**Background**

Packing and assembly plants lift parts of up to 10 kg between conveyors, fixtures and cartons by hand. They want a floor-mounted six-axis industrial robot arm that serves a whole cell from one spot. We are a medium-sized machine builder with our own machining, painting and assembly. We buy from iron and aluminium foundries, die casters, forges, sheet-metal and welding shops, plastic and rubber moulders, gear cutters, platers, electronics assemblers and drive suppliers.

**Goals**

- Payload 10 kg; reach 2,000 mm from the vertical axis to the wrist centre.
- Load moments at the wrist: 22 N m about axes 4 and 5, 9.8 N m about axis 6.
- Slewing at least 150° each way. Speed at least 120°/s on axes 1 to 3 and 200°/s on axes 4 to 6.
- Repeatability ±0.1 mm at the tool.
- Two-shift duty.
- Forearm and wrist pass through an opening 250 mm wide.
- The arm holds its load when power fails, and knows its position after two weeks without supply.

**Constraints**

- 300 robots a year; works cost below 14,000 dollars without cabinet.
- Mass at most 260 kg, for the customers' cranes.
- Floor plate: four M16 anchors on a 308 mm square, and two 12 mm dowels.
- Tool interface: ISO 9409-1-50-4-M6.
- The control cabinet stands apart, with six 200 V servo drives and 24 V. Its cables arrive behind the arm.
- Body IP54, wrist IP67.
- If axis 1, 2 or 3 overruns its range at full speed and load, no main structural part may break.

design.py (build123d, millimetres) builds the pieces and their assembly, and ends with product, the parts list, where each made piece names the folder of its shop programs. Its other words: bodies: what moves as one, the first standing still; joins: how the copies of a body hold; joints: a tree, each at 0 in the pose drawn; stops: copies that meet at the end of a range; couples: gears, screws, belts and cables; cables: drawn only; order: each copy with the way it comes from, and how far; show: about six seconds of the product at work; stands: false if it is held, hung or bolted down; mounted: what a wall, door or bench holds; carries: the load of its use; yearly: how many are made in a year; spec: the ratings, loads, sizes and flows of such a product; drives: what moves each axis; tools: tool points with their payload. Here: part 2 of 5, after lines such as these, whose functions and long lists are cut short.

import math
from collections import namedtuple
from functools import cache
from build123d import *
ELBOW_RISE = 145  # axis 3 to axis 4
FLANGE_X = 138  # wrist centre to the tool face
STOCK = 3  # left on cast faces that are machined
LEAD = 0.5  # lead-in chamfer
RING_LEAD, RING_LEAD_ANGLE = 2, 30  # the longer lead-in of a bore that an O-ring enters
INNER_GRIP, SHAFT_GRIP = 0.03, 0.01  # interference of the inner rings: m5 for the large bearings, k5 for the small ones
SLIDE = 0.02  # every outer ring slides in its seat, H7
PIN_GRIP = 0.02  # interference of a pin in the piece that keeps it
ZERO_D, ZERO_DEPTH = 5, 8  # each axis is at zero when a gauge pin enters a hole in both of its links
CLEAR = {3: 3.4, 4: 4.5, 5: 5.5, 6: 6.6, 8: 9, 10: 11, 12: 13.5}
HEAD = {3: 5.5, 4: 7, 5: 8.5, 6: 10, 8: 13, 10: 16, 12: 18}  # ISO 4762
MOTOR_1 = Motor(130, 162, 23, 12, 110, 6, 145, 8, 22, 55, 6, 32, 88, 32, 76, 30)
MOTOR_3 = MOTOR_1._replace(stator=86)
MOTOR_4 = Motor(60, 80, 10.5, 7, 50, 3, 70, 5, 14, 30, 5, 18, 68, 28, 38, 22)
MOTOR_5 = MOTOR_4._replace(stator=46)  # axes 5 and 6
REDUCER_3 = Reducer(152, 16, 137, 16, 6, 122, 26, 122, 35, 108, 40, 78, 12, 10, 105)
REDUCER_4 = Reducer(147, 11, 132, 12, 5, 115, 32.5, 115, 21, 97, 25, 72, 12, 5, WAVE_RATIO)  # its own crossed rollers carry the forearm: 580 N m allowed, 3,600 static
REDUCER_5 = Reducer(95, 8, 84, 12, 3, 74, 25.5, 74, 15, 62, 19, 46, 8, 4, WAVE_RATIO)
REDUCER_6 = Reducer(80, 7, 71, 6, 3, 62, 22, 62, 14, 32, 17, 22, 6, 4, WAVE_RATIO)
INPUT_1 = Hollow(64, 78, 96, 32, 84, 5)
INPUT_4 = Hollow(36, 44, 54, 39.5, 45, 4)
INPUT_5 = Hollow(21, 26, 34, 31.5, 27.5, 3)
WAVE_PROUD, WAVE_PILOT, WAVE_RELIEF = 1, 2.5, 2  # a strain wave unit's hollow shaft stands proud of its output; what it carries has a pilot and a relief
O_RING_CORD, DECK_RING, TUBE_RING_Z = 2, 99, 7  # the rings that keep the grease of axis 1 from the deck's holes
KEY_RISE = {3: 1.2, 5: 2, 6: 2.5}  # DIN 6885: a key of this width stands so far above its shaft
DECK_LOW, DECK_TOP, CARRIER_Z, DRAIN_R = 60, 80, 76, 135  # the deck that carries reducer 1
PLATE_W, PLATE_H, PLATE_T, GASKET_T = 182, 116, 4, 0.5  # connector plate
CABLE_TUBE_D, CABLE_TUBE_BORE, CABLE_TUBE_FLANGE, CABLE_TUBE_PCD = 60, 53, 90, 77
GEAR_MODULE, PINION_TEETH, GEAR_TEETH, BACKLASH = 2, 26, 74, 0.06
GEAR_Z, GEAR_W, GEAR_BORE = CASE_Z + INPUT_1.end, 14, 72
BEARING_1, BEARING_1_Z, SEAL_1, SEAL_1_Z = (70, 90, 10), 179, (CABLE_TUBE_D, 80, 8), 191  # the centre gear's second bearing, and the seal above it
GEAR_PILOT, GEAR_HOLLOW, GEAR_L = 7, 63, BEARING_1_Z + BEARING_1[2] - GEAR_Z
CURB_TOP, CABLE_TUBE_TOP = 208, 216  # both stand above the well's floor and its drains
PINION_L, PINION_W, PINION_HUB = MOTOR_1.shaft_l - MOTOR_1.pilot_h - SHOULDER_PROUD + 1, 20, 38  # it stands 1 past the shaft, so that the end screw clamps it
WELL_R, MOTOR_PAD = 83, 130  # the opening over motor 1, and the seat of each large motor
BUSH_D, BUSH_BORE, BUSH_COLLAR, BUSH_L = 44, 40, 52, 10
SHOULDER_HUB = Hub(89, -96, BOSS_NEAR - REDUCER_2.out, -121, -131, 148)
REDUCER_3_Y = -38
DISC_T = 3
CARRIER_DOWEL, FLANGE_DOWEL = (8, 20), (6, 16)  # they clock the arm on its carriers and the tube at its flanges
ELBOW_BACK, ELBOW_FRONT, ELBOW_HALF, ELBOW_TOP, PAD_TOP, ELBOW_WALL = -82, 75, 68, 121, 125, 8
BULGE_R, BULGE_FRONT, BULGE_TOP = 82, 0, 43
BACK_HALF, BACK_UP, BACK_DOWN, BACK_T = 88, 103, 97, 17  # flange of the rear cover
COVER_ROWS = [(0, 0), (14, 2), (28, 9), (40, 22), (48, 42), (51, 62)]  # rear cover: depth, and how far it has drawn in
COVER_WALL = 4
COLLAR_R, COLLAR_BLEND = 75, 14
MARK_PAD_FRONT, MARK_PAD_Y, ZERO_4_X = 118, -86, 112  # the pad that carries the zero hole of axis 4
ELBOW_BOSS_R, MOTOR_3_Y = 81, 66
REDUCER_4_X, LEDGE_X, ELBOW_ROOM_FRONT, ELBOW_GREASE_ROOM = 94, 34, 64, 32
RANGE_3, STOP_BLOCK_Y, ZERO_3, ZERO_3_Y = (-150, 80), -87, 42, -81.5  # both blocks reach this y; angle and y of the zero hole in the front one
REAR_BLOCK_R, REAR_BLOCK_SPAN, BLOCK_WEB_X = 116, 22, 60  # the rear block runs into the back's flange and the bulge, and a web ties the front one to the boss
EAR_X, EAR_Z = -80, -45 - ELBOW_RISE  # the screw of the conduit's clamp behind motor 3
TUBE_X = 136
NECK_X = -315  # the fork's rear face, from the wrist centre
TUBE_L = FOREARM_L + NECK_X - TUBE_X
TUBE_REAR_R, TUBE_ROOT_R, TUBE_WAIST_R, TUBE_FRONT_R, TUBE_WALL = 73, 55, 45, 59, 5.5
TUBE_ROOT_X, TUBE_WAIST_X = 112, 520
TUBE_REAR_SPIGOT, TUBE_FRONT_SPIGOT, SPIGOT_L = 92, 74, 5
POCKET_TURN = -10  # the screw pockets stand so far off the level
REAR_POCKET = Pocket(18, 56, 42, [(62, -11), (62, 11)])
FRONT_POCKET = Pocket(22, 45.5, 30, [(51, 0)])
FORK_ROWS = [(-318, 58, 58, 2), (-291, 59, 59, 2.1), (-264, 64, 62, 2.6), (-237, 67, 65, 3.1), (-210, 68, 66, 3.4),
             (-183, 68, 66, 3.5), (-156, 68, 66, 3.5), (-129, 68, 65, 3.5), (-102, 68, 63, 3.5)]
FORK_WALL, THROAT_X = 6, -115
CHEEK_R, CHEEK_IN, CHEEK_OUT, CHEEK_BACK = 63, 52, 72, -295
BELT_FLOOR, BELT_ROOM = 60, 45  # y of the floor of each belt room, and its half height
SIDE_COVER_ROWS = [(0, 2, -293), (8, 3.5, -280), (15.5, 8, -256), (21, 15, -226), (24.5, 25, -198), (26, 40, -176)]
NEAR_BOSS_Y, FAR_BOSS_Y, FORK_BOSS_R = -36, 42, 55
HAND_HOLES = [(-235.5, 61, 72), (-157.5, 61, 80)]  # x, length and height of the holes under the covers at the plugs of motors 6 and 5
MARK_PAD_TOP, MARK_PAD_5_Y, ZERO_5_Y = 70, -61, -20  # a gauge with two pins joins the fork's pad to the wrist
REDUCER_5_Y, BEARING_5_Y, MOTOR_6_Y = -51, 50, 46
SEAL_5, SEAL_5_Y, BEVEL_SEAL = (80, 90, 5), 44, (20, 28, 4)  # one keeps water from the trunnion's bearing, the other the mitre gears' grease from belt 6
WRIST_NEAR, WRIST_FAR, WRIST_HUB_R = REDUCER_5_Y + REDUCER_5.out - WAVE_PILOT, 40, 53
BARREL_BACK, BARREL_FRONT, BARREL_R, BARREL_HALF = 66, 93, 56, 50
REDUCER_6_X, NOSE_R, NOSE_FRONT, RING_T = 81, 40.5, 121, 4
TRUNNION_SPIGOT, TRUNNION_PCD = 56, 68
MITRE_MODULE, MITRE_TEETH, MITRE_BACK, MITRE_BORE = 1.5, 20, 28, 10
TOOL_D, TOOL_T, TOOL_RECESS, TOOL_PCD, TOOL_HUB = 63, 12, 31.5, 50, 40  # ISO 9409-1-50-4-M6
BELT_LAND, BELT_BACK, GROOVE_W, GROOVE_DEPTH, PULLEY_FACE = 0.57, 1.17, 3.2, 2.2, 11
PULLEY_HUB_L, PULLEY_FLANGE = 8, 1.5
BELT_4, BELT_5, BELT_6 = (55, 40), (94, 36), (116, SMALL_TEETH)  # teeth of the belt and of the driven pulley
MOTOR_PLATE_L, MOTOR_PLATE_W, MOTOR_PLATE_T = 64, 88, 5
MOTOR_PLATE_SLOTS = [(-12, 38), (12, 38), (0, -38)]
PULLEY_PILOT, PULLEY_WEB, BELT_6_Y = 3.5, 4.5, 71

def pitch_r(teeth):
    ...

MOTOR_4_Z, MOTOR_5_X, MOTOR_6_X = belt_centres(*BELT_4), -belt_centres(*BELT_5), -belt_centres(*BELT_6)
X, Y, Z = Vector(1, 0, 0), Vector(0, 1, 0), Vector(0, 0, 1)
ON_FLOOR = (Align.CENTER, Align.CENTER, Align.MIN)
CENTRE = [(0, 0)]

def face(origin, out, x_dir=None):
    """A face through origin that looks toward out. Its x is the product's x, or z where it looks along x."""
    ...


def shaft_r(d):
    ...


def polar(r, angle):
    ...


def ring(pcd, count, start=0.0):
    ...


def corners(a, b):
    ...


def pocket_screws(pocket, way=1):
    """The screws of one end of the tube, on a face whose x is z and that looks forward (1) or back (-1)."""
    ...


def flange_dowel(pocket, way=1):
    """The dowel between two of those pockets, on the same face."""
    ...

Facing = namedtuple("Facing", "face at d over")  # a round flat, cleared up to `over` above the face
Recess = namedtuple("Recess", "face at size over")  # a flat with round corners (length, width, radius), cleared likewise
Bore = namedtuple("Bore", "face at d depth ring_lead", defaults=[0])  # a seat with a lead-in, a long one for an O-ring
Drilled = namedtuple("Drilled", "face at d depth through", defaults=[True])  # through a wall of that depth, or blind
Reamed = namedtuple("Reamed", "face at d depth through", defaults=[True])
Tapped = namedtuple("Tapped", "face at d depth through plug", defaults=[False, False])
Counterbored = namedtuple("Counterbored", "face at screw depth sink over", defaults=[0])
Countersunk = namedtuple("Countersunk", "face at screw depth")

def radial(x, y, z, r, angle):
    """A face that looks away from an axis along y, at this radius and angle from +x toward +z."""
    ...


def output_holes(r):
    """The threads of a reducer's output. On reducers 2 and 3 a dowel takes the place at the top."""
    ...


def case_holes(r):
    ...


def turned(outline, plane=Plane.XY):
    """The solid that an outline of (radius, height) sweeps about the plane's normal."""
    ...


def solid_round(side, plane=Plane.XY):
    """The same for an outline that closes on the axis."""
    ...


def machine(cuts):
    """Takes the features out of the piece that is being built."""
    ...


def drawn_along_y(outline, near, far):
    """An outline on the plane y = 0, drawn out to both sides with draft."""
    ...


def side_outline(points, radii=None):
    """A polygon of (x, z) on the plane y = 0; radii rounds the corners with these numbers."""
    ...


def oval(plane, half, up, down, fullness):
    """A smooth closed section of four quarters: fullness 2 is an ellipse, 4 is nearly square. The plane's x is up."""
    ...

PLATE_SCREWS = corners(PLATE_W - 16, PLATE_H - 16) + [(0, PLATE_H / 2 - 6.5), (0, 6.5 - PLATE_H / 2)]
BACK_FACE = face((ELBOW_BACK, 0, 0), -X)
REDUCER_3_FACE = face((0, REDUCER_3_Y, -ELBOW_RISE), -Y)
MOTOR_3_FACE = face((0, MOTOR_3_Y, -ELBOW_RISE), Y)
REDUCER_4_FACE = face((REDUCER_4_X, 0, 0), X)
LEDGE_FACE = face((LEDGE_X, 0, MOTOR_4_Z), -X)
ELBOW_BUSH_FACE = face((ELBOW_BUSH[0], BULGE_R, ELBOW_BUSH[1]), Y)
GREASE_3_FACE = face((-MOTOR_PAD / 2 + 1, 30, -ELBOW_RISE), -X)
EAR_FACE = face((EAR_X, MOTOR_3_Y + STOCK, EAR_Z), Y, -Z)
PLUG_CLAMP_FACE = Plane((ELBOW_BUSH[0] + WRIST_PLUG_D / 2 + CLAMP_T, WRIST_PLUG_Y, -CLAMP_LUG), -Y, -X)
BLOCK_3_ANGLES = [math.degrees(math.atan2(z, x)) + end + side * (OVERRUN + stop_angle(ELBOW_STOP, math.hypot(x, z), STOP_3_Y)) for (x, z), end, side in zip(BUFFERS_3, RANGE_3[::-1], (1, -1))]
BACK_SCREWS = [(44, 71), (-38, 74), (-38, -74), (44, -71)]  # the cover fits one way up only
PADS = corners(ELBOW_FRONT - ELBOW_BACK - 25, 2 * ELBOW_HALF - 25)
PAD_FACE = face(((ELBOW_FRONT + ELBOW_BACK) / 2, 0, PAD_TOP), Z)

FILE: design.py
ELBOW_CUTS = {
    "back": Recess(BACK_FACE, [(10, 0)], (240, 2 * BACK_HALF + 10, 10), STOCK),
    "back threads": Tapped(BACK_FACE, BACK_SCREWS, 5, 10),
    "ledges": Recess(LEDGE_FACE, [(-1, 0)], (MOTOR_PLATE_L + 6, MOTOR_PLATE_W + 6, 10.5), STOCK),
    "ledge threads": Tapped(LEDGE_FACE, MOTOR_PLATE_SLOTS, 4, 10),
    "reducer 4 face": Facing(REDUCER_4_FACE, CENTRE, 2 * COLLAR_R + 4, MARK_PAD_FRONT - REDUCER_4_X + 2),
    "reducer 4 seat": Bore(REDUCER_4_FACE, CENTRE, REDUCER_4.back_d, REDUCER_4_X - ELBOW_ROOM_FRONT),
    "reducer 4 threads": Tapped(REDUCER_4_FACE, case_holes(REDUCER_4), 5, 12),
    "reducer 3 face": Facing(REDUCER_3_FACE, CENTRE, REDUCER_3.od + 6, 50),
    "reducer 3 seat": Bore(REDUCER_3_FACE, CENTRE, REDUCER_3.back_d, REDUCER_3.back + 2, RING_LEAD),
    "reducer 3 threads": Tapped(REDUCER_3_FACE, case_holes(REDUCER_3), 6, 15),
    "motor 3 face": Recess(MOTOR_3_FACE, CENTRE, (MOTOR_PAD + 10, MOTOR_PAD + 10, 10.5), STOCK),
    "motor 3 seat": Bore(MOTOR_3_FACE, CENTRE, MOTOR_3.pilot, MOTOR_3_Y - REDUCER_3_Y - ELBOW_GREASE_ROOM, RING_LEAD),
    "motor 3 threads": Tapped(MOTOR_3_FACE, ring(MOTOR_3.pcd, 4, 45), 8, 18),
    "bush face": Facing(ELBOW_BUSH_FACE, CENTRE, BUSH_COLLAR + 8, STOCK),
    "bush seat": Bore(ELBOW_BUSH_FACE, CENTRE, BUSH_D, 16),
    "pads": Facing(PAD_FACE, PADS, 32, STOCK),
    "pad threads": Tapped(PAD_FACE, PADS, 8, 12),
    "grease face": Facing(GREASE_3_FACE, CENTRE, 16, STOCK),
    "grease 3": Tapped(GREASE_3_FACE, CENTRE, 6, 20, True),
    "conduit clamp thread": Tapped(EAR_FACE, CENTRE, 5, 9.5),
    "plug clamp thread": Tapped(PLUG_CLAMP_FACE, CENTRE, 5, 9.5),
    "zero hole 3": Reamed(radial(0, ZERO_3_Y, -ELBOW_RISE, 148, ZERO_3), CENTRE, ZERO_D, 44),
    "zero hole 4": Reamed(face((ZERO_4_X, MARK_PAD_Y, 0), -Y), CENTRE, ZERO_D, -MARK_PAD_Y - COLLAR_R),
}


def back_outline(x, inset=0):
    return oval(face((x, 0, 0), X), BACK_HALF - inset, BACK_UP - inset, BACK_DOWN - inset, 2.7)


@cache
def elbow_outside():
    back, along = ELBOW_BACK - STOCK, face((0, 0, 0), X)
    with BuildPart() as box:
        add(drawn_along_y(side_outline([(back, -70), (ELBOW_FRONT + 1, -70), (ELBOW_FRONT + 1, ELBOW_TOP + 1), (back, ELBOW_TOP + 1)]), -ELBOW_HALF, ELBOW_HALF))
        fillet([e for e in box.edges() if abs(e.center().Y) > ELBOW_HALF - 1 and e.center().X > ELBOW_FRONT - 5], 7)
        with BuildSketch(Plane.YZ.offset(back)):  # its belly is round
            Circle(ELBOW_HALF + 1)
            Rectangle(2 * ELBOW_HALF + 2, 2 * ELBOW_TOP, align=(Align.CENTER, Align.MIN))
        extrude(amount=200, mode=Mode.INTERSECT)
    with BuildPart() as elbow:
        add(box.part)
        with Locations(PAD_FACE.offset(-10)):
            with Locations(*PADS):
                Cylinder(11, 10 + STOCK, align=ON_FLOOR)
        add(Solid.make_loft([back_outline(back), back_outline(ELBOW_BACK + BACK_T - 5), back_outline(ELBOW_BACK + BACK_T + 3, 7)], True))
        add(solid_round([(BULGE_R, back + 5), (BULGE_R, BULGE_FRONT - 4), (BULGE_R - 4, BULGE_FRONT), (60, BULGE_FRONT + 1)], along))
        ledge = [(back + 6, -5), (BULGE_FRONT - 1, -5), (BULGE_FRONT - 1, BULGE_TOP + 2), (back + 6, BULGE_TOP + 2)]
        add(drawn_along_y(side_outline(ledge, {2: 5}), 4 - BULGE_R, BULGE_R - 4))  # the bulge ends in a ledge
        add(solid_round([(60, ELBOW_FRONT - 12), (COLLAR_R + 1, ELBOW_FRONT - 4), (COLLAR_R, REDUCER_4_X + STOCK)], along))
        with BuildPart():  # the box's front blends into the collar
            with BuildSketch(Plane.XZ):
                with BuildLine():
                    foot, crest = (ELBOW_FRONT - 1, COLLAR_R + COLLAR_BLEND + 8), (ELBOW_FRONT + COLLAR_BLEND + 4, COLLAR_R - 1)
                    RadiusArc(foot, crest, -COLLAR_BLEND - 10)
                    Polyline(crest, (foot[0], crest[1]), foot)
                make_face()
            revolve(axis=Axis.X)
            add(drawn_along_y(side_outline([(0, 0), (REDUCER_4_X, 0), (REDUCER_4_X, ELBOW_TOP), (0, ELBOW_TOP)]), 7 - ELBOW_HALF, ELBOW_HALF - 7), mode=Mode.INTERSECT)
        with BuildSketch(Plane.XZ) as boss:  # round boss of axis 3
            with Locations((0, -ELBOW_RISE)):
                Circle(ELBOW_BOSS_R)
        add(drawn_along_y(boss.sketch, REDUCER_3_Y + 1, 10))
        add(solid_round([(REDUCER_3.od / 2 + 2, -4), (REDUCER_3.od / 2 + 1, STOCK)], REDUCER_3_FACE))
        half = MOTOR_PAD / 2 + 1
        pad = [(-half, -ELBOW_RISE - half), (half, -ELBOW_RISE - half), (half, -40), (-half, -40)]
        add(drawn_along_y(side_outline(pad, {0: 10, 1: 10}), 0, MOTOR_3_Y + STOCK))
        down, back_up = BLOCK_3_ANGLES
        front = [(u, v - ELBOW_RISE) for u, v in (polar(97, down), polar(128, down))] + [(104, -30), (78, -50)]
        rear = [(u, v - ELBOW_RISE) for u, v in (polar(76, back_up), polar(REAR_BLOCK_R, back_up), polar(REAR_BLOCK_R - 4, back_up - REAR_BLOCK_SPAN), polar(76, back_up - REAR_BLOCK_SPAN))]
        for block in (front, rear):  # stop blocks of axis 3
            add(drawn_along_y(side_outline(block, {0: 3, 1: 3}), STOP_BLOCK_Y, 0))
        web = [(BLOCK_WEB_X, -ELBOW_RISE), (ELBOW_BOSS_R - 2, -ELBOW_RISE), (front[2][0], front[3][1]), (BLOCK_WEB_X, front[3][1])]
        add(drawn_along_y(side_outline(web), REDUCER_3_Y + 1, 0))
        add(drawn_along_y(side_outline([(78, -17), (MARK_PAD_FRONT, -17), (MARK_PAD_FRONT, 18), (78, 30)]), MARK_PAD_Y, 0))
        ear = [(EAR_X - 11, EAR_Z - 11), (-half + 4, EAR_Z - 11), (-half + 4, EAR_Z + 11), (EAR_X - 11, EAR_Z + 11)]
        add(drawn_along_y(side_outline(ear, {0: 6, 3: 6}), -5, MOTOR_3_Y + STOCK))
        add(solid_round([(BUSH_COLLAR / 2 + 3, -14), (BUSH_COLLAR / 2 + 2, STOCK)], ELBOW_BUSH_FACE))
    return elbow.part


@cache
def elbow_room():
    """The room of motor 4 and its belt, and the grease room of axis 3."""
    half, front, along = ELBOW_HALF - ELBOW_WALL, ELBOW_ROOM_FRONT, face((0, 0, 0), X)
    with BuildPart() as room:
        with BuildSketch(Plane.YZ.offset(ELBOW_BACK + BACK_T)) as section:
            Rectangle(2 * half, ELBOW_TOP - 2 * ELBOW_WALL, align=(Align.CENTER, Align.MIN))
            fillet(section.vertices().group_by(Axis.Y)[-1], 18)
            Circle(half)
        extrude(amount=front - ELBOW_BACK - BACK_T)
        add(solid_round([(BULGE_R - 11, ELBOW_BACK + BACK_T), (BULGE_R - 11, BULGE_FRONT - 10)], along))
        with Locations(*[(LEDGE_X - STOCK, side * 53, MOTOR_4_Z) for side in (1, -1)]):  # ledges for the motor plate
            Box(22, 40, 50, align=(Align.MIN, Align.CENTER, Align.CENTER), mode=Mode.SUBTRACT)
        with BuildSketch(Plane.YZ.offset(ELBOW_BACK - STOCK)):
            with Locations((0, 18)):
                RectangleRounded(100, 146, 12)
        extrude(amount=BACK_T + 2 * STOCK)
        with Locations(PLUG_CLAMP_FACE.origin + Z * 9):  # post of the plug's clamp
            Box(18, 18, 52, align=(Align.MIN, Align.CENTER, Align.MAX), mode=Mode.SUBTRACT)
        add(solid_round([(REDUCER_4.back_d / 2 - STOCK, front - 1), (REDUCER_4.back_d / 2 - STOCK, REDUCER_4_X + STOCK), (COLLAR_R - 1, REDUCER_4_X + STOCK), (COLLAR_R - 1, MARK_PAD_FRONT + 5)], along))
        add(solid_round([(BUSH_D / 2 - STOCK, -25), (BUSH_D / 2 - STOCK, STOCK)], ELBOW_BUSH_FACE))
        add(solid_round([(REDUCER_3.back_d / 2 - STOCK, STOCK), (REDUCER_3.back_d / 2 - STOCK, -ELBOW_GREASE_ROOM), (MOTOR_3.pilot / 2 - STOCK, -ELBOW_GREASE_ROOM - 8),
                         (MOTOR_3.pilot / 2 - STOCK, REDUCER_3_Y - MOTOR_3_Y - STOCK)], REDUCER_3_FACE))
    return room.part


def make_elbow_housing():
    with BuildPart() as elbow:
        add(elbow_outside())
        add(elbow_room(), mode=Mode.SUBTRACT)
        machine(ELBOW_CUTS)
    return elbow.part


REAR_COVER_FACE = face((0, 0, 0), -X)
REAR_COVER_CUTS = {
    "rim": Facing(face((0, 0, 0), X), CENTRE, 240, STOCK),
    "screws": Counterbored(REAR_COVER_FACE.offset(12), BACK_SCREWS, 5, 12, 0, 40),
}


@cache
def rear_cover_outside():
    """A cushion; its rim lies on x = 0 and its crown toward -x."""
    return Solid.make_loft([back_outline(STOCK, -0.2)] + [back_outline(-depth, inset) for depth, inset in COVER_ROWS[1:]])


@cache
def rear_cover_room():
    with BuildPart() as room:
        add(Solid.make_loft([back_outline(STOCK, COVER_WALL)] + [back_outline(-depth + COVER_WALL * inset / 62, inset + COVER_WALL + 0.5) for depth, inset in COVER_ROWS[1:]]))
        for u, v in BACK_SCREWS:
            boss = REAR_COVER_FACE.location * Pos(u, v + math.copysign(2, v))
            add(solid_round([(9, -STOCK - 2), (11, 45)]).moved(boss), mode=Mode.SUBTRACT)
    return room.part


def make_rear_cover():
    with BuildPart() as cover:
        add(rear_cover_outside())
        add(rear_cover_room(), mode=Mode.SUBTRACT)
        machine(REAR_COVER_CUTS)
    return cover.part


# ================================================================ forearm tube
TUBE_BACK, TUBE_END = face((0, 0, 0), -X), face((TUBE_L, 0, 0), X)
TUBE_CUTS = {
    "rear screws": Drilled(TUBE_BACK, pocket_screws(REAR_POCKET, -1), CLEAR[6], REAR_POCKET.wall),
    "front screws": Drilled(TUBE_END, pocket_screws(FRONT_POCKET), CLEAR[6], FRONT_POCKET.wall),
    "rear dowel": Reamed(TUBE_BACK, flange_dowel(REAR_POCKET, -1), FLANGE_DOWEL[0], FLANGE_DOWEL[1] / 2 + 1, False),
    "front dowel": Reamed(TUBE_END, flange_dowel(FRONT_POCKET), FLANGE_DOWEL[0], FLANGE_DOWEL[1] / 2 + 1, False),
}
POCKET_L, POCKET_R = 100, 6.5


def tube_pockets(k):
    """The two screw pockets on the k-th of the tube's six sides."""
    out = Z.rotate(Axis.X, 90 + POCKET_TURN + 60 * k)
    return {name: Recess(Plane(out * pocket.floor, X, out), [(x, 0)], (POCKET_L, pocket.width, POCKET_R), 20) for name, pocket, x in (
        (f"rear pocket {k + 1}", REAR_POCKET, REAR_POCKET.wall + POCKET_L / 2), (f"front pocket {k + 1}", FRONT_POCKET, TUBE_L - FRONT_POCKET.wall - POCKET_L / 2))}


@cache
def tube_outside():
    end = SPIGOT_L + STOCK
    with BuildPart() as tube:
        with BuildSketch():
            with BuildLine():
                Polyline((26, TUBE_REAR_R), (-STOCK, TUBE_REAR_R), (-STOCK, TUBE_REAR_SPIGOT / 2 + STOCK), (-end, TUBE_REAR_SPIGOT / 2 + STOCK), (-end, 0), (TUBE_L + end, 0),
                         (TUBE_L + end, TUBE_FRONT_SPIGOT / 2 + STOCK), (TUBE_L + STOCK, TUBE_FRONT_SPIGOT / 2 + STOCK), (TUBE_L + STOCK, TUBE_FRONT_R), (TUBE_L - 18, TUBE_FRONT_R))
                Spline((26, TUBE_REAR_R), (TUBE_ROOT_X, TUBE_ROOT_R), tangents=((1, -0.08), (1, -0.03)))
                Line((TUBE_ROOT_X, TUBE_ROOT_R), (TUBE_WAIST_X, TUBE_WAIST_R))
                Spline((TUBE_WAIST_X, TUBE_WAIST_R), (TUBE_L - 18, TUBE_FRONT_R), tangents=((1, -0.02), (1, 0.1)))
            make_face()
        revolve(axis=Axis.X)
    return tube.part


@cache
def tube_room():
    end = SPIGOT_L + STOCK
    return solid_round([(TUBE_REAR_SPIGOT / 2 - 5, -end), (TUBE_REAR_SPIGOT / 2 - 5, 8), (TUBE_ROOT_R - TUBE_WALL, 24), (TUBE_ROOT_R - TUBE_WALL, TUBE_ROOT_X),
                        (TUBE_WAIST_R - TUBE_WALL, TUBE_WAIST_X), (TUBE_WAIST_R - TUBE_WALL, TUBE_L - 24), (TUBE_FRONT_SPIGOT / 2 - 5, TUBE_L - 8),
                        (TUBE_FRONT_SPIGOT / 2 - 5, TUBE_L + end)], face((0, 0, 0), X))


def make_forearm_tube():
    with BuildPart() as tube:
        add(tube_outside())
        add(tube_room(), mode=Mode.SUBTRACT)
        for end, d in ((TUBE_BACK, TUBE_REAR_SPIGOT), (TUBE_END, TUBE_FRONT_SPIGOT)):  # faces and spigots
            r = shaft_r(d)
            add(turned([(r, 0), (80, 0), (80, 20), (20, 20), (20, SPIGOT_L), (r - LEAD, SPIGOT_L), (r, SPIGOT_L - LEAD)], end), mode=Mode.SUBTRACT)
        for k in range(6):
            machine(tube_pockets(k))
        machine(TUBE_CUTS)
    return tube.part


# ================================================================ wrist fork and its side covers
NECK_FACE = face((NECK_X, 0, 0), -X)
NECK_BUSH_FACE, NECK_WEB = NECK_FACE.offset(-SPIGOT_L - 1), 10
NEAR_LAND, FAR_LAND = face((0, -CHEEK_OUT, 0), -Y), face((0, CHEEK_OUT, 0), Y)
REDUCER_5_FACE = face((0, REDUCER_5_Y + REDUCER_5.flange, 0), -Y)
PLATE_5_FACE, PLATE_6_FACE = face((MOTOR_5_X, -BELT_FLOOR, 0), -Y), face((MOTOR_6_X, MOTOR_6_Y, 0), Y)
BEARING_5, FORK_WEB = (80, 100, 10), NEAR_BOSS_Y - REDUCER_5_Y - REDUCER_5.flange
SEAL_5_BACK, SEAL_5_SHOULDER = SEAL_5_Y + SEAL_5[2], 85
COVER_SCREWS = [(54, 0), (-40, 52.5), (-40, -52.5), (-195, 52.5), (-195, -52.5), (-277, 0)]
PLATE_SEAT = (MOTOR_PLATE_L + 6, MOTOR_PLATE_W + 1, 8.5)
FORK_CUTS = {
    "neck": Facing(NECK_FACE, CENTRE, 130, STOCK),
    "neck seat": Bore(NECK_FACE, CENTRE, TUBE_FRONT_SPIGOT, SPIGOT_L + 1),
    "neck threads": Tapped(NECK_FACE, pocket_screws(FRONT_POCKET, -1), 6, 15),
    "neck dowel": Reamed(NECK_FACE, flange_dowel(FRONT_POCKET, -1), FLANGE_DOWEL[0] - PIN_GRIP, FLANGE_DOWEL[1] / 2, False),
    "bush seat": Bore(NECK_BUSH_FACE, CENTRE, BUSH_D, NECK_WEB),
    "zero hole": Reamed(face((0, MARK_PAD_5_Y, MARK_PAD_TOP), Z), CENTRE, ZERO_D, ZERO_DEPTH, False),
    "near land": Recess(NEAR_LAND, [(-116, 0)], (380, 150, 10), STOCK),
    "near cover threads": Tapped(NEAR_LAND, COVER_SCREWS, 4, 9),
    "reducer 5 face": Facing(REDUCER_5_FACE, CENTRE, REDUCER_5.od + 1, 30),
    "reducer 5 seat": Bore(REDUCER_5_FACE, CENTRE, REDUCER_5.front_d, FORK_WEB),  # on the front of its body, since it goes in from the cover's side
    "reducer 5 threads": Tapped(REDUCER_5_FACE, case_holes(REDUCER_5), 3, FORK_WEB, True),
    "plate 5 seat": Recess(PLATE_5_FACE, CENTRE, PLATE_SEAT, STOCK),
    "plate 5 threads": Tapped(PLATE_5_FACE, MOTOR_PLATE_SLOTS, 4, 8),
    "far land": Recess(FAR_LAND, [(-116, 0)], (380, 150, 10), STOCK),
    "far cover threads": Tapped(FAR_LAND, COVER_SCREWS, 4, 9),
    "bearing seat": Bore(FAR_LAND, CENTRE, BEARING_5[1] + SLIDE, CHEEK_OUT - SEAL_5_BACK),  # the bearing stands clear of its floor: reducer 5 alone holds the wrist endwise
    "seal seat": Bore(face((0, SEAL_5_BACK, 0), Y), CENTRE, SEAL_5[1], SEAL_5[2]),
    "seal shoulder": Drilled(face((0, SEAL_5_Y, 0), Y), CENTRE, SEAL_5_SHOULDER, SEAL_5_Y - FAR_BOSS_Y),
    "plate 6 seat": Recess(PLATE_6_FACE, CENTRE, PLATE_SEAT, CHEEK_OUT - MOTOR_6_Y),
    "plate 6 threads": Tapped(PLATE_6_FACE, MOTOR_PLATE_SLOTS, 4, 8),
}


def cheek_outline(plane, inset, back):
    """Round about axis 5, straight along the belt, and drawn in to a blunt nose at the back."""
    r = CHEEK_R - inset
    start = back + 1.25 * r
    points = lambda *flat: [plane.from_local_coords(p) for p in flat]
    return Wire([Edge.make_three_point_arc(*points((0, -r), (r, 0), (0, r))), Edge.make_line(*points((0, r), (start, r))),
                 Edge.make_bezier(*points((start, r), (back + 0.35 * r, r), (back, 0.85 * r), (back, 0))),
                 Edge.make_bezier(*points((back, 0), (back, -0.85 * r), (back + 0.35 * r, -r), (start, -r))), Edge.make_line(*points((start, -r), (0, -r)))])


@cache
def fork_outside():
    with BuildPart() as fork:
        add(Solid.make_loft([oval(face((x, 0, 0), X), half, high, high, n) for x, half, high, n in FORK_ROWS]))
        for land in (NEAR_LAND, FAR_LAND):
            rows = [(-50, 5, CHEEK_BACK - 12), (-12, 0, CHEEK_BACK - 6), (STOCK, 1.5, CHEEK_BACK + 1)]
            add(Solid.make_loft([cheek_outline(land.offset(h), inset, back) for h, inset, back in rows]))
        with BuildSketch():  # the gap in which the wrist swings
            with Locations((THROAT_X + 100, 0)):
                RectangleRounded(200, 2 * CHEEK_IN, 12)
        extrude(amount=80, both=True, mode=Mode.SUBTRACT)
        for land, boss in ((NEAR_LAND, -NEAR_BOSS_Y), (FAR_LAND, FAR_BOSS_Y)):
            add(solid_round([(FORK_BOSS_R, boss - CHEEK_OUT), (FORK_BOSS_R, -12)], land))
        with BuildSketch(Plane.XY.offset(MARK_PAD_TOP - 13)):  # pad for the zero hole of axis 5
            with Locations((0, MARK_PAD_5_Y)):
                RectangleRounded(26, 14, 4)
        extrude(amount=13, taper=8)
    return fork.part

@cache
def fork_room():
    """The room of motors 5 and 6, and a belt room in each cheek."""
    with BuildPart() as room:
        for x, half, high, r in ((NECK_X + 26, 46, 50, 44), (-250, CHEEK_IN, 57, 34), (THROAT_X - FORK_WALL, CHEEK_IN, 58, 26)):
            with BuildSketch(Plane.YZ.offset(x)):
                RectangleRounded(2 * half, 2 * high, r)
        loft(ruled=True)
        with Locations((MOTOR_6_X - 30, MOTOR_6_Y - 14, 0)):  # bulkhead of motor 6
            Box(110, 40, 200, align=(Align.CENTER, Align.MIN, Align.CENTER), mode=Mode.SUBTRACT)
        with Locations(*[(MOTOR_5_X + u, -CHEEK_IN, v) for u, v in MOTOR_PLATE_SLOTS]):
            Box(12, 12, 12, mode=Mode.SUBTRACT)
        neck, web = TUBE_FRONT_SPIGOT / 2 - STOCK, BUSH_D / 2 - STOCK
        add(solid_round([(neck, SPIGOT_L + 1 + STOCK), (neck, STOCK), (web, STOCK), (web, -NECK_WEB), (neck, -NECK_WEB), (neck, -24)], NECK_BUSH_FACE))
        for land, (x, length, height) in zip((NEAR_LAND, FAR_LAND), HAND_HOLES):
            with BuildSketch(land.offset(STOCK)):
                with Locations((x, 0)):
                    RectangleRounded(length, height, 12)
            extrude(amount=-40)
        for land, seat, back in ((NEAR_LAND, PLATE_5_FACE, MOTOR_5_X - 38), (FAR_LAND, PLATE_6_FACE, MOTOR_6_X - 36)):
            with BuildSketch(land.offset(BELT_FLOOR - CHEEK_OUT + 2)):
                with Locations((back / 2, 0)):
                    RectangleRounded(-back, 2 * BELT_ROOM, 10)
            extrude(amount=CHEEK_OUT - BELT_FLOOR - 2 + STOCK)
            with BuildSketch(seat.offset(-16)):  # the motor goes in here
                RectangleRounded(MOTOR_5.frame + 6, MOTOR_5.frame + 3, 6)
            extrude(amount=CHEEK_OUT - abs(seat.origin.Y) + 16)
        add(solid_round([(REDUCER_5.front_d / 2 - STOCK, -FORK_WEB), (REDUCER_5.front_d / 2 - STOCK, STOCK), (REDUCER_5.od / 2 - 1.5, STOCK),
                         (REDUCER_5.od / 2 - 1.5, CHEEK_OUT + STOCK + REDUCER_5_FACE.origin.Y)], REDUCER_5_FACE))
        seal, bearing, step = SEAL_5_SHOULDER / 2 - STOCK, BEARING_5[1] / 2 - STOCK, SEAL_5_BACK + STOCK - CHEEK_OUT
        add(solid_round([(seal, FAR_BOSS_Y - CHEEK_OUT), (seal, step), (bearing, step), (bearing, STOCK)], FAR_LAND))
    return room.part


def make_wrist_fork():
    with BuildPart() as fork:
        add(fork_outside())
        add(fork_room(), mode=Mode.SUBTRACT)
        machine(FORK_CUTS)
    return fork.part


SIDE_COVER_GRIP = 4
SIDE_COVER_CUTS = {
    "rim": Recess(face((0, 0, 0), -Z), [(-116, 0)], (380, 150, 10), STOCK),
    "screws": Counterbored(Plane.XY.offset(SIDE_COVER_GRIP), COVER_SCREWS, 4, SIDE_COVER_GRIP, 0, 22),
}


@cache
def side_cover_outside():
    """A shallow dish that runs out toward the forearm; its rim lies on z = 0."""
    rows = [(-STOCK, SIDE_COVER_ROWS[0][1] - 0.2, SIDE_COVER_ROWS[0][2] - 1), *SIDE_COVER_ROWS[1:]]
    return Solid.make_loft([cheek_outline(Plane.XY.offset(z), inset, back) for z, inset, back in rows])


@cache
def side_cover_room():
    rows = [(-STOCK, 6, -285), (5, 7.5, -274), (12, 11.5, -252), (17.3, 17, -224), (20.6, 26, -197), (22, 40, -176)]
    with BuildPart() as room:
        add(Solid.make_loft([cheek_outline(Plane.XY.offset(z), inset, back) for z, inset, back in rows]))
        for u, v in COVER_SCREWS:
            boss = Pos(u, v + math.copysign(2, v)) if v else Pos(u + math.copysign(2, u), 0)
            add(solid_round([(7.5, -STOCK - 2), (8.5, 25)]).moved(boss), mode=Mode.SUBTRACT)
    return room.part


def make_side_cover():
    with BuildPart() as cover:
        add(side_cover_outside())
        add(side_cover_room(), mode=Mode.SUBTRACT)
        machine(SIDE_COVER_CUTS)
    return cover.part


# ================================================================ wrist body
WRIST_NEAR_FACE, WRIST_FAR_FACE = face((0, WRIST_NEAR, 0), -Y), face((0, WRIST_FAR, 0), Y)
BARREL_FACE, REDUCER_6_FACE = face((BARREL_FRONT, 0, 0), X), face((REDUCER_6_X, 0, 0), X)
OUTPUT_5_Y, WRIST_WEB = REDUCER_5_Y + REDUCER_5.out, 7
WRIST_CUTS = {
    "near face": Facing(WRIST_NEAR_FACE, CENTRE, 2 * FORK_BOSS_R + 3, 18),
    "output seat": Bore(WRIST_NEAR_FACE, CENTRE, REDUCER_5.out_d, WAVE_PILOT),
    "shaft relief": Bore(face((0, OUTPUT_5_Y, 0), -Y), CENTRE, INPUT_5.shaft + 4, WAVE_RELIEF),
    "output screws": Drilled(face((0, OUTPUT_5_Y, 0), -Y), ring(REDUCER_5.out_pcd, REDUCER_5.out_count, 22.5), CLEAR[4], WRIST_WEB),
    "far face": Facing(WRIST_FAR_FACE, CENTRE, 2 * FORK_BOSS_R + 3, 12),
    "trunnion seat": Bore(WRIST_FAR_FACE, CENTRE, TRUNNION_SPIGOT, WRIST_FAR - OUTPUT_5_Y - WRIST_WEB, RING_LEAD),
    "trunnion threads": Tapped(WRIST_FAR_FACE, ring(TRUNNION_PCD, 6, 30), 4, 10),
    "front": Facing(BARREL_FACE, CENTRE, 124, STOCK),
    "nose seat": Bore(BARREL_FACE, CENTRE, 2 * NOSE_R + 0.5, BARREL_FRONT - REDUCER_6_X),
    "reducer 6 seat": Bore(REDUCER_6_FACE, CENTRE, REDUCER_6.back_d, REDUCER_6.back + 1, RING_LEAD),
    "reducer 6 threads": Tapped(REDUCER_6_FACE, case_holes(REDUCER_6), 3, 8),
    "zero hole": Reamed(face((0, ZERO_5_Y, WRIST_HUB_R), Z), CENTRE, ZERO_D, ZERO_DEPTH, False),
    # The mitre gears run in 80 ml of semi-fluid grease, NLGI 00: in by one port, out by the other.
    **{f"grease {k}": Tapped(radial(0, 0, 0, WRIST_HUB_R, angle), CENTRE, 8, WRIST_HUB_R - TRUNNION_SPIGOT / 2 + 1, True, plug=True) for k, angle in enumerate((135, 225), 1)},
}


@cache
def wrist_outside():
    rows = [(BARREL_BACK, 3), (BARREL_BACK + 4, 0), (BARREL_FRONT - 8, 0.5), (BARREL_FRONT + STOCK, 7)]
    with BuildPart() as wrist:
        add(Solid.make_loft([oval(face((x, 0, 0), X), BARREL_HALF - 0.6 * inset, BARREL_R - inset, BARREL_R - inset, 2.3) for x, inset in rows], True))
        add(Solid.make_loft([oval(face((x, 0, 0), X), half, high, high, n) for x, half, high, n in ((0, 33, 52, 4), (45, 38, 53, 3.2), (BARREL_BACK + 2, 45, 53.5, 2.6))], True))
        add(solid_round([(WRIST_HUB_R, WRIST_NEAR - STOCK), (WRIST_HUB_R, WRIST_FAR + STOCK)], face((0, 0, 0), Y)))
    return wrist.part


@cache
def wrist_room():
    with BuildPart() as room:
        add(solid_round([(TRUNNION_SPIGOT / 2 - STOCK, OUTPUT_5_Y + WRIST_WEB + STOCK), (TRUNNION_SPIGOT / 2 - STOCK, WRIST_FAR + STOCK)], face((0, 0, 0), Y)))
        bore = REDUCER_6.back_d / 2 - STOCK
        add(solid_round([(19, 0), (19, 40), (bore, REDUCER_6_X - REDUCER_6.back), (bore, REDUCER_6_X + STOCK), (NOSE_R - STOCK, REDUCER_6_X + STOCK), (NOSE_R - STOCK, BARREL_FRONT + STOCK)], face((0, 0, 0), X)))
    return room.part


def make_wrist_body():
    with BuildPart() as wrist:
        add(wrist_outside())
        add(wrist_room(), mode=Mode.SUBTRACT)
        machine(WRIST_CUTS)
    return wrist.part


# ================================================================ turned pieces: outside and bore as (radius, height)
Turned = namedtuple("Turned", "outside bore")
C = LEAD


def turned_blank(piece):
    return turned(piece.outside + (piece.bore[::-1] or [(0, piece.outside[-1][1]), (0, piece.outside[0][1])]))


CABLE_TUBE_L, CABLE_TUBE_T = CABLE_TUBE_TOP - DECK_LOW, 6
CABLE_TUBE = Turned(
    [(CABLE_TUBE_FLANGE / 2, -CABLE_TUBE_T), (CABLE_TUBE_FLANGE / 2, 0), (shaft_r(CABLE_TUBE_D + 2), 0), (shaft_r(CABLE_TUBE_D + 2), 14), (shaft_r(CABLE_TUBE_D), 16),
     (shaft_r(CABLE_TUBE_D), CABLE_TUBE_L - 3), (CABLE_TUBE_D / 2 - 1.2, CABLE_TUBE_L)],
    [(CABLE_TUBE_BORE / 2 + 3, -CABLE_TUBE_T), (CABLE_TUBE_BORE / 2, -CABLE_TUBE_T + 3), (CABLE_TUBE_BORE / 2, CABLE_TUBE_L - 1), (CABLE_TUBE_BORE / 2 + 1, CABLE_TUBE_L)])
CABLE_TUBE_CUTS = {"screws": Drilled(face((0, 0, -CABLE_TUBE_T), -Z), ring(CABLE_TUBE_PCD, 4, 45), CLEAR[5], CABLE_TUBE_T)}


def make_cable_tube():
    with BuildPart() as tube:
        add(turned_blank(CABLE_TUBE))
        add(o_ring_groove(CABLE_TUBE_D + 2, TUBE_RING_Z), mode=Mode.SUBTRACT)
        machine(CABLE_TUBE_CUTS)
    return tube.part


BUSH_T, PRESS = 3, 0.08
CABLE_BUSH = Turned(
    [(BUSH_D / 2 - C, -BUSH_L), ((BUSH_D + PRESS) / 2, -BUSH_L + 2), ((BUSH_D + PRESS) / 2, 0), (BUSH_COLLAR / 2, 0), (BUSH_COLLAR / 2, BUSH_T - 1), (BUSH_COLLAR / 2 - 1, BUSH_T)],
    [(BUSH_BORE / 2 + C, -BUSH_L), (BUSH_BORE / 2, -BUSH_L + C), (BUSH_BORE / 2, BUSH_T - 2), (BUSH_BORE / 2 + 2, BUSH_T)])


def make_cable_bush():
    with BuildPart() as bush:
        add(turned_blank(CABLE_BUSH))
    return bush.part


# The hub's z = 0 lies on the output of reducer 4; its skirt covers the front of the reducer's case.
OUTPUT_4_X = REDUCER_4_X + REDUCER_4.out
HUB_WEB, HUB_L, HUB_BACK, SLEEVE_SEAT = 11, TUBE_X - OUTPUT_4_X, REDUCER_4.flange + 1.5 - REDUCER_4.out, 34
HUB_SKIRT_R, HUB_RELIEF_R = REDUCER_4.front_d / 2 + 1, INPUT_4.shaft / 2 + 2
FOREARM_HUB = Turned(
    [(TUBE_REAR_R - C, HUB_BACK), (TUBE_REAR_R, HUB_BACK + C), (TUBE_REAR_R, HUB_L)],
    [(HUB_SKIRT_R, HUB_BACK), (HUB_SKIRT_R, -WAVE_PILOT), (REDUCER_4.out_d / 2 + C, -WAVE_PILOT), (REDUCER_4.out_d / 2, C - WAVE_PILOT), (REDUCER_4.out_d / 2, 0),
     (HUB_RELIEF_R, 0), (HUB_RELIEF_R, WAVE_RELIEF), (SLEEVE_SEAT / 2, WAVE_RELIEF), (SLEEVE_SEAT / 2, HUB_WEB - C), (SLEEVE_SEAT / 2 + C, HUB_WEB),
     (TUBE_REAR_SPIGOT / 2, HUB_WEB), (TUBE_REAR_SPIGOT / 2, HUB_L - C), (TUBE_REAR_SPIGOT / 2 + C, HUB_L)])
FOREARM_HUB_CUTS = {
    "output screws": Drilled(Plane.XY.offset(HUB_WEB), output_holes(REDUCER_4), CLEAR[5], HUB_WEB),
    "tube threads": Tapped(Plane.XY.offset(HUB_L), pocket_screws(REAR_POCKET), 6, 13.5),
    "dowel": Reamed(Plane.XY.offset(HUB_L), flange_dowel(REAR_POCKET), FLANGE_DOWEL[0] - PIN_GRIP, FLANGE_DOWEL[1] / 2, False),
    "zero hole": Reamed(face((0, TUBE_REAR_R, ZERO_4_X - OUTPUT_4_X), Y), CENTRE, ZERO_D, ZERO_DEPTH, False),
}


def make_forearm_hub():
    with BuildPart() as hub:
        add(turned_blank(FOREARM_HUB))
        machine(FOREARM_HUB_CUTS)
    return hub.part


SLEEVE_L, SLEEVE_D, SLEEVE_BORE = 90, 33, 29
BARB_R, BARB_Z = SLEEVE_SEAT / 2 + 0.35, WAVE_RELIEF - HUB_WEB - 0.15  # it snaps in behind the hub's web
CABLE_SLEEVE = Turned(
    [(SLEEVE_D / 2, -SLEEVE_L), (SLEEVE_D / 2, BARB_Z - 3), (BARB_R, BARB_Z - 0.5), (BARB_R, BARB_Z), (shaft_r(SLEEVE_SEAT), BARB_Z), (shaft_r(SLEEVE_SEAT), 0), (SLEEVE_D / 2 + 5, 0), (SLEEVE_D / 2 + 5, 3)],
    [(SLEEVE_BORE / 2 + 1, -SLEEVE_L), (SLEEVE_BORE / 2, 1 - SLEEVE_L), (SLEEVE_BORE / 2, 1), (SLEEVE_BORE / 2 + 2, 3)])


def make_cable_sleeve():
    with BuildPart() as sleeve:
        add(turned_blank(CABLE_SLEEVE))
    return sleeve.part


# The trunnion and the bevel shaft are measured from the wrist centre.
BEARING_6002 = (15, 32, 9)
INNER_BEARING_Y, OUTER_BEARING_Y = MITRE_BACK + 2, 48
TRUNNION_NECK = BEARING_5_Y + BEARING_5[2]
TRUNNION_END, TRUNNION_RING_Y, TRUNNION_SINK = TRUNNION_NECK + 3, 35, 6.5
TRUNNION_TIP, SPACER_Y, SEAT_R = INNER_BEARING_Y - 4.5, OUTER_BEARING_Y + BEARING_6002[2], (BEARING_6002[1] + SLIDE) / 2
BEVEL_SEAL_BACK, BEVEL_SEAL_SHOULDER = SPACER_Y + 0.5 + BEVEL_SEAL[2], 24
TRUNNION = Turned(
    [(TRUNNION_SPIGOT / 2 - C, TRUNNION_TIP), (shaft_r(TRUNNION_SPIGOT), TRUNNION_TIP + C), (shaft_r(TRUNNION_SPIGOT), WRIST_FAR), (SEAL_5[0] / 2 - 1, WRIST_FAR),
     (shaft_r(SEAL_5[0]), WRIST_FAR + RING_LEAD), (shaft_r(SEAL_5[0]), SEAL_5_BACK), ((BEARING_5[0] + INNER_GRIP) / 2, BEARING_5_Y),
     ((BEARING_5[0] + INNER_GRIP) / 2, TRUNNION_NECK), (42.5, TRUNNION_NECK), (42.5, TRUNNION_END)],
    [(SEAT_R + C, TRUNNION_TIP), (SEAT_R, TRUNNION_TIP + C), (SEAT_R, SPACER_Y), (BEVEL_SEAL[1] / 2 + C, SPACER_Y), (BEVEL_SEAL[1] / 2, SPACER_Y + C), (BEVEL_SEAL[1] / 2, BEVEL_SEAL_BACK),
     (BEVEL_SEAL_SHOULDER / 2, BEVEL_SEAL_BACK), (BEVEL_SEAL_SHOULDER / 2, TRUNNION_END)])
CIRCLIP_GROOVE = (33.7, INNER_BEARING_Y - 1.3, INNER_BEARING_Y)  # DIN 472, 32 x 1.2: diameter, from, to
TRUNNION_CUTS = {"screws": Counterbored(Plane.XY.offset(TRUNNION_END), ring(TRUNNION_PCD, 6, 30), 4, TRUNNION_END - WRIST_FAR, TRUNNION_SINK)}


def make_trunnion():
    with BuildPart() as trunnion:
        add(turned_blank(TRUNNION))
        add(solid_round([(CIRCLIP_GROOVE[0] / 2, height) for height in CIRCLIP_GROOVE[1:]]), mode=Mode.SUBTRACT)
        add(o_ring_groove(TRUNNION_SPIGOT, TRUNNION_RING_Y), mode=Mode.SUBTRACT)
        machine(TRUNNION_CUTS)
    return trunnion.part


PULLEY_L = PULLEY_HUB_L + PULLEY_FACE + 2 * PULLEY_FLANGE
BEVEL_PULLEY_Y = BELT_6_Y - PULLEY_FACE / 2 - PULLEY_FLANGE
BEVEL_TIP, BEVEL_END = 11, BEVEL_PULLEY_Y + PULLEY_L - 0.5
BEVEL_SHAFT = Turned(
    [(MITRE_BORE / 2 - C, BEVEL_TIP), (MITRE_BORE / 2 - 0.01, BEVEL_TIP + C), (MITRE_BORE / 2 - 0.01, MITRE_BACK), (9.5, MITRE_BACK), (9.5, INNER_BEARING_Y), ((BEARING_6002[0] + SHAFT_GRIP) / 2, INNER_BEARING_Y),
     ((BEARING_6002[0] + SHAFT_GRIP) / 2, SPACER_Y - 1), (MOTOR_5.shaft / 2 - 0.01, SPACER_Y - 0.5), (MOTOR_5.shaft / 2 - 0.01, BEVEL_END - C), (MOTOR_5.shaft / 2 - C, BEVEL_END)], [])
Key = namedtuple("Key", "w length shaft z")  # DIN 6885 A, square; z: its middle along the shaft
MITRE_KEY, PULLEY_KEY = Key(3, 12, MITRE_BORE, 20), Key(5, 16, MOTOR_5.shaft, BEVEL_END - 10)
BEVEL_SHAFT_CUTS = {"end thread": Tapped(Plane.XY.offset(BEVEL_END), CENTRE, 4, 10)}


def key_plane(key):
    """The floor of a keyway on a shaft along z; the key looks toward +x."""
    return Plane((key.shaft / 2 + KEY_RISE[key.w] - key.w, 0, key.z), Z, X)


def make_key(key):
    with BuildPart() as part:
        with BuildSketch(key_plane(key)):
            SlotOverall(key.length, key.w)
        extrude(amount=key.w)
    return part.part


def make_bevel_shaft():
    with BuildPart() as shaft:
        add(turned_blank(BEVEL_SHAFT))
        add([make_key(MITRE_KEY), make_key(PULLEY_KEY)], mode=Mode.SUBTRACT)
        machine(BEVEL_SHAFT_CUTS)
    return shaft.part


# The nose and the tool flange are measured from the wrist centre too, the ring from its own back.
SEAL_6 = (TOOL_HUB, 62, 7)
NOSE_BACK, OUTPUT_6_X = REDUCER_6_X + REDUCER_6.flange, REDUCER_6_X + REDUCER_6.out
NOSE_SCREWS, RING_SCREWS, NOSE_SINK = ring(REDUCER_6.pcd, REDUCER_6.count), ring(REDUCER_6.pcd, REDUCER_6.count, 30), 16
NOSE = Turned(
    [(NOSE_R - C, NOSE_BACK), (NOSE_R, NOSE_BACK + C), (NOSE_R, NOSE_FRONT)],
    [(REDUCER_6.front_d / 2 + C, NOSE_BACK), (REDUCER_6.front_d / 2, NOSE_BACK + C), (REDUCER_6.front_d / 2, OUTPUT_6_X - 2), (27, OUTPUT_6_X - 2), (27, NOSE_FRONT - SEAL_6[2]),
     (SEAL_6[1] / 2, NOSE_FRONT - SEAL_6[2]), (SEAL_6[1] / 2, NOSE_FRONT - C), (SEAL_6[1] / 2 + C, NOSE_FRONT)])
NOSE_CUTS = {"screws": Counterbored(Plane.XY.offset(NOSE_FRONT), NOSE_SCREWS, 3, NOSE_FRONT - NOSE_BACK, NOSE_SINK), "ring threads": Tapped(Plane.XY.offset(NOSE_FRONT), RING_SCREWS, 3, 8)}
SEAL_RING = Turned([(NOSE_R + C, 0), (NOSE_R + C, RING_T - C), (NOSE_R, RING_T)], [(TOOL_HUB / 2 + C, 0), (TOOL_HUB / 2 + C, RING_T)])
SEAL_RING_CUTS = {"screws": Countersunk(Plane.XY.offset(RING_T), RING_SCREWS, 3, RING_T),
                  "zero hole": Reamed(Plane.XY.offset(RING_T), [(TOOL_PCD / 2, 0)], 6, RING_T)}  # the gauge pin passes the flange's dowel hole
TOOL_WEB, TOOL_BACK = 11, FLANGE_X - TOOL_T
TOOL_FLANGE = Turned(
    [(TOOL_HUB / 2 - 1.2, OUTPUT_6_X - 2), (shaft_r(TOOL_HUB), OUTPUT_6_X + 1), (shaft_r(TOOL_HUB), TOOL_BACK), (shaft_r(TOOL_D), TOOL_BACK), (shaft_r(TOOL_D), FLANGE_X - C), (TOOL_D / 2 - C, FLANGE_X)],
    [(REDUCER_6.out_d / 2 + C, OUTPUT_6_X - 2), (REDUCER_6.out_d / 2, OUTPUT_6_X - 1.5), (REDUCER_6.out_d / 2, OUTPUT_6_X), (7, OUTPUT_6_X), (7, OUTPUT_6_X + TOOL_WEB),
     (TOOL_RECESS / 2, OUTPUT_6_X + TOOL_WEB), (TOOL_RECESS / 2, FLANGE_X - C), (TOOL_RECESS / 2 + C, FLANGE_X)])
TOOL_FLANGE_CUTS = {
    "tool threads": Tapped(Plane.XY.offset(FLANGE_X), ring(TOOL_PCD, 4, 45), 6, TOOL_T, True),
    "dowel": Reamed(Plane.XY.offset(FLANGE_X), [(TOOL_PCD / 2, 0)], 6, TOOL_T),
    "output screws": Drilled(Plane.XY.offset(OUTPUT_6_X + TOOL_WEB), ring(REDUCER_6.out_pcd, REDUCER_6.out_count), CLEAR[4], TOOL_WEB),
}


def make_nose():
    with BuildPart() as nose:
        add(turned_blank(NOSE))
        machine(NOSE_CUTS)
    return nose.part


def make_seal_ring():
    with BuildPart() as part:
        add(turned_blank(SEAL_RING))
        machine(SEAL_RING_CUTS)
    return part.part


def make_tool_flange():
    with BuildPart() as flange:
        add(turned_blank(TOOL_FLANGE))
        machine(TOOL_FLANGE_CUTS)
    return flange.part


# ================================================================ gears and pulleys
def tooth_flank(module, teeth, backlash):
    """Points (radius, half angle) of a 20 degree involute flank, from the root to the tip."""
    pitch, pressure = module * teeth / 2, math.radians(20)
    base, root, tip = pitch * math.cos(pressure), pitch - 1.25 * module, pitch + module
    involute = lambda a: math.tan(a) - a
    half = lambda r: (math.pi * module / 2 - backlash) / (2 * pitch) + involute(pressure) - involute(math.acos(min(base / r, 1)))
    start = max(base, root + 0.3 * module)
    radii = [start + (tip - start) * k / 4 for k in range(5)]
    return [(root, half(start) + 0.2 * module / root)] + [(r, half(r)) for r in radii]


def spur_outline(teeth):
    flank = tooth_flank(GEAR_MODULE, teeth, BACKLASH)
    at = lambda r, a, k: polar(r, math.degrees(a) + 360 * k / teeth)
    with BuildSketch() as outline:
        with BuildLine():
            for k in range(teeth):
                rising, falling = [at(r, -a, k) for r, a in flank], [at(r, a, k) for r, a in flank[::-1]]
                Line(*rising[:2])
                ThreePointArc(rising[1], rising[3], rising[5])
                Line(rising[5], falling[0])
                ThreePointArc(falling[0], falling[2], falling[4])
                Polyline(*falling[4:], at(flank[0][0], -flank[0][1], k + 1))
        make_face()
    return outline.sketch


def keyed_bore(d, key_w, length):
    """An H7 bore along z with its DIN 6885 keyway toward +x."""
    with BuildPart() as bore:
        with BuildSketch():
            Circle(d / 2)
            Rectangle(keyway_top(d, key_w), key_w, align=(Align.MIN, Align.CENTER))
        extrude(amount=length)
    return bore.part


def keyway_top(d, key_w):
    return d / 2 + KEY_RISE[key_w] + 0.3


GEAR_CUTS = {"screws": Drilled(Plane.XY.offset(GEAR_W), ring(INPUT_1.pcd, 6), CLEAR[5], GEAR_W)}
GEAR_SEAT_R, GEAR_SHOULDER = (BEARING_1[0] + INNER_GRIP) / 2, BEARING_1_Z - GEAR_Z
GEAR_HUB = Turned(
    [(BEARING_1[0] / 2 + 2, 0), (BEARING_1[0] / 2 + 2, GEAR_SHOULDER), (GEAR_SEAT_R, GEAR_SHOULDER), (GEAR_SEAT_R, GEAR_L - C), (GEAR_SEAT_R - C, GEAR_L)],
    [(GEAR_HOLLOW / 2, 0), (GEAR_HOLLOW / 2, GEAR_L)])


def make_centre_gear():
    with BuildPart() as gear:
        extrude(spur_outline(GEAR_TEETH), GEAR_W, dir=Z)
        add(solid_round(GEAR_HUB.outside))
        add(solid_round(GEAR_HUB.bore), mode=Mode.SUBTRACT)
        machine({"bore": Bore(face((0, 0, 0), -Z), CENTRE, GEAR_BORE, GEAR_PILOT), **GEAR_CUTS})
    return gear.part


def make_pinion():
    with BuildPart() as pinion:
        Cylinder(PINION_HUB / 2, PINION_L, align=ON_FLOOR)
        extrude(spur_outline(PINION_TEETH).moved(Pos(0, 0, PINION_L - PINION_W)), PINION_W, dir=Z)
        add(keyed_bore(MOTOR_1.shaft, MOTOR_1.key_w, PINION_L), mode=Mode.SUBTRACT)
        machine({"bore": Bore(face((0, 0, 0), -Z), CENTRE, MOTOR_1.shaft, PINION_L)})
    return pinion.part


def toothed_rim(teeth):
    """HTD 5M grooves, the first one toward +x."""
    r = pitch_r(teeth) - BELT_LAND
    with BuildSketch() as rim:
        Circle(r)
        with PolarLocations(r - GROOVE_DEPTH + 3, teeth):
            SlotOverall(6, GROOVE_W, mode=Mode.SUBTRACT)
    return rim.sketch


def pulley_blank(hollow, teeth):
    """Its z = 0 lies on the end of the reducer's input."""
    r, top, heads = pitch_r(teeth) - BELT_LAND, PULLEY_FACE - PULLEY_PILOT, (hollow.pcd + HEAD[hollow.screw] + 1.5) / 2
    return Turned([(r, -PULLEY_PILOT), (r, top)], [(hollow.end_d / 2 + C, -PULLEY_PILOT), (hollow.end_d / 2, C - PULLEY_PILOT), (hollow.end_d / 2, 0),
                                                    (hollow.bore / 2, 0), (hollow.bore / 2, PULLEY_WEB), (heads, PULLEY_WEB), (heads, top)])


def pulley_cuts(hollow):
    return {"screws": Drilled(Plane.XY.offset(PULLEY_WEB), ring(hollow.pcd, 6), hollow.screw + 0.2, PULLEY_WEB)}


def reducer_pulley(hollow, teeth):
    blank = pulley_blank(hollow, teeth)
    with BuildPart() as pulley:
        extrude(toothed_rim(teeth).moved(Pos(0, 0, -PULLEY_PILOT)), PULLEY_FACE, dir=Z)
        add(solid_round(blank.bore), mode=Mode.SUBTRACT)
        machine(pulley_cuts(hollow))
    return pulley.part


def make_pulley_4():
    return reducer_pulley(INPUT_4, BELT_4[1])


def make_pulley_5():
    return reducer_pulley(INPUT_5, BELT_5[1])


# ================================================================ flat pieces
Connector = namedtuple("Connector", "at flange screws hole rows")  # place, and lengths of the flange, between the screws and of the cut-out
CONNECTORS = [Connector((-27, -24), 113, 103, 86, 8), Connector((-27, 24), 80, 70, 52, 6)]  # bulkhead housings 16 B for power and 6 B for signals
CONNECTOR_W, CONNECTOR_PITCH, CONNECTOR_HOLE = 43, 32, 35
BOARD_AT, BOARD_W, BOARD_H, BOARD_T, STANDOFF_D, STANDOFF_L = (54, 0), 36, 78, 1.6, 4.2, 10
BOARD_HOLES, CELL_AT, BOARD_PLUG = corners(BOARD_W - 8, BOARD_H - 8), (-8, 26), (8, 0)
LID, LID_WINDOW, LID_SCREWS = (46, 102, 4), (BOARD_W + 2, BOARD_H + 2, 2), [(0, 46), (0, -46)]  # the board comes out on a lid of its own when the cell is changed
PLATE_TOP = Plane.XY.offset(PLATE_T)
CONNECTOR_PLATE_CUTS = {
    "connector threads": Tapped(PLATE_TOP, [(c.at[0] + u, c.at[1] + v) for c in CONNECTORS for u, v in corners(c.screws, CONNECTOR_PITCH)], 4, PLATE_T, True),
    "lid threads": Tapped(PLATE_TOP, [(BOARD_AT[0] + u, BOARD_AT[1] + v) for u, v in LID_SCREWS], 4, PLATE_T, True),
}
LID_CUTS = {"standoffs": Reamed(PLATE_TOP, BOARD_HOLES, STANDOFF_D, PLATE_T)}
MOTOR_PLATE_CUTS = {"motor threads": Tapped(Plane.XY.offset(MOTOR_PLATE_T), ring(MOTOR_4.pcd, 4, 45), 5, MOTOR_PLATE_T, True)}


def connector_plate_outline():
    with BuildSketch() as outline:
        RectangleRounded(PLATE_W, PLATE_H, 6)
        for c in CONNECTORS:
            with Locations(c.at):
                RectangleRounded(c.hole, CONNECTOR_HOLE, 2, mode=Mode.SUBTRACT)
        with Locations(BOARD_AT):
            RectangleRounded(*LID_WINDOW, mode=Mode.SUBTRACT)
        with Locations(*PLATE_SCREWS):
            Circle(CLEAR[4] / 2, mode=Mode.SUBTRACT)
    return outline.sketch


def make_connector_plate():
    with BuildPart() as plate:
        extrude(connector_plate_outline(), PLATE_T)
        machine(CONNECTOR_PLATE_CUTS)
    return plate.part


def lid_outline():
    with BuildSketch() as outline:
        RectangleRounded(*LID)
        with Locations(*LID_SCREWS):
            Circle(CLEAR[4] / 2, mode=Mode.SUBTRACT)
    return outline.sketch


def make_battery_lid():
    with BuildPart() as lid:
        extrude(lid_outline(), PLATE_T)
        machine(LID_CUTS)
    return lid.part


def make_lid_gasket():
    with BuildPart() as gasket:
        with BuildSketch():
            add(lid_outline())
            RectangleRounded(*LID_WINDOW, mode=Mode.SUBTRACT)
        extrude(amount=GASKET_T)
    return gasket.part


def motor_plate_outline():
    with BuildSketch() as outline:
        RectangleRounded(MOTOR_PLATE_L, MOTOR_PLATE_W, 9)
        Circle(MOTOR_4.pilot / 2 + 0.2, mode=Mode.SUBTRACT)
        with Locations(*MOTOR_PLATE_SLOTS):  # the belt is tightened in these
            SlotOverall(9, 4.6, mode=Mode.SUBTRACT)
    return outline.sketch


def make_motor_plate():
    with BuildPart() as plate:
        extrude(motor_plate_outline(), MOTOR_PLATE_T)
        machine(MOTOR_PLATE_CUTS)
    return plate.part


def disc_outline(hub):
    with BuildSketch() as outline:
        Circle(hub.recess / 2 - 1.6)
    return outline.sketch


def disc_cuts(hub):
    return {"screws": Countersunk(Plane.XY.offset(DISC_T), ring(0.45 * hub.recess, 3, 90), 3, DISC_T)}


def disc(hub):
    with BuildPart() as part:
        extrude(disc_outline(hub), DISC_T)
        machine(disc_cuts(hub))
    return part.part


def make_shoulder_disc():
    return disc(SHOULDER_HUB)
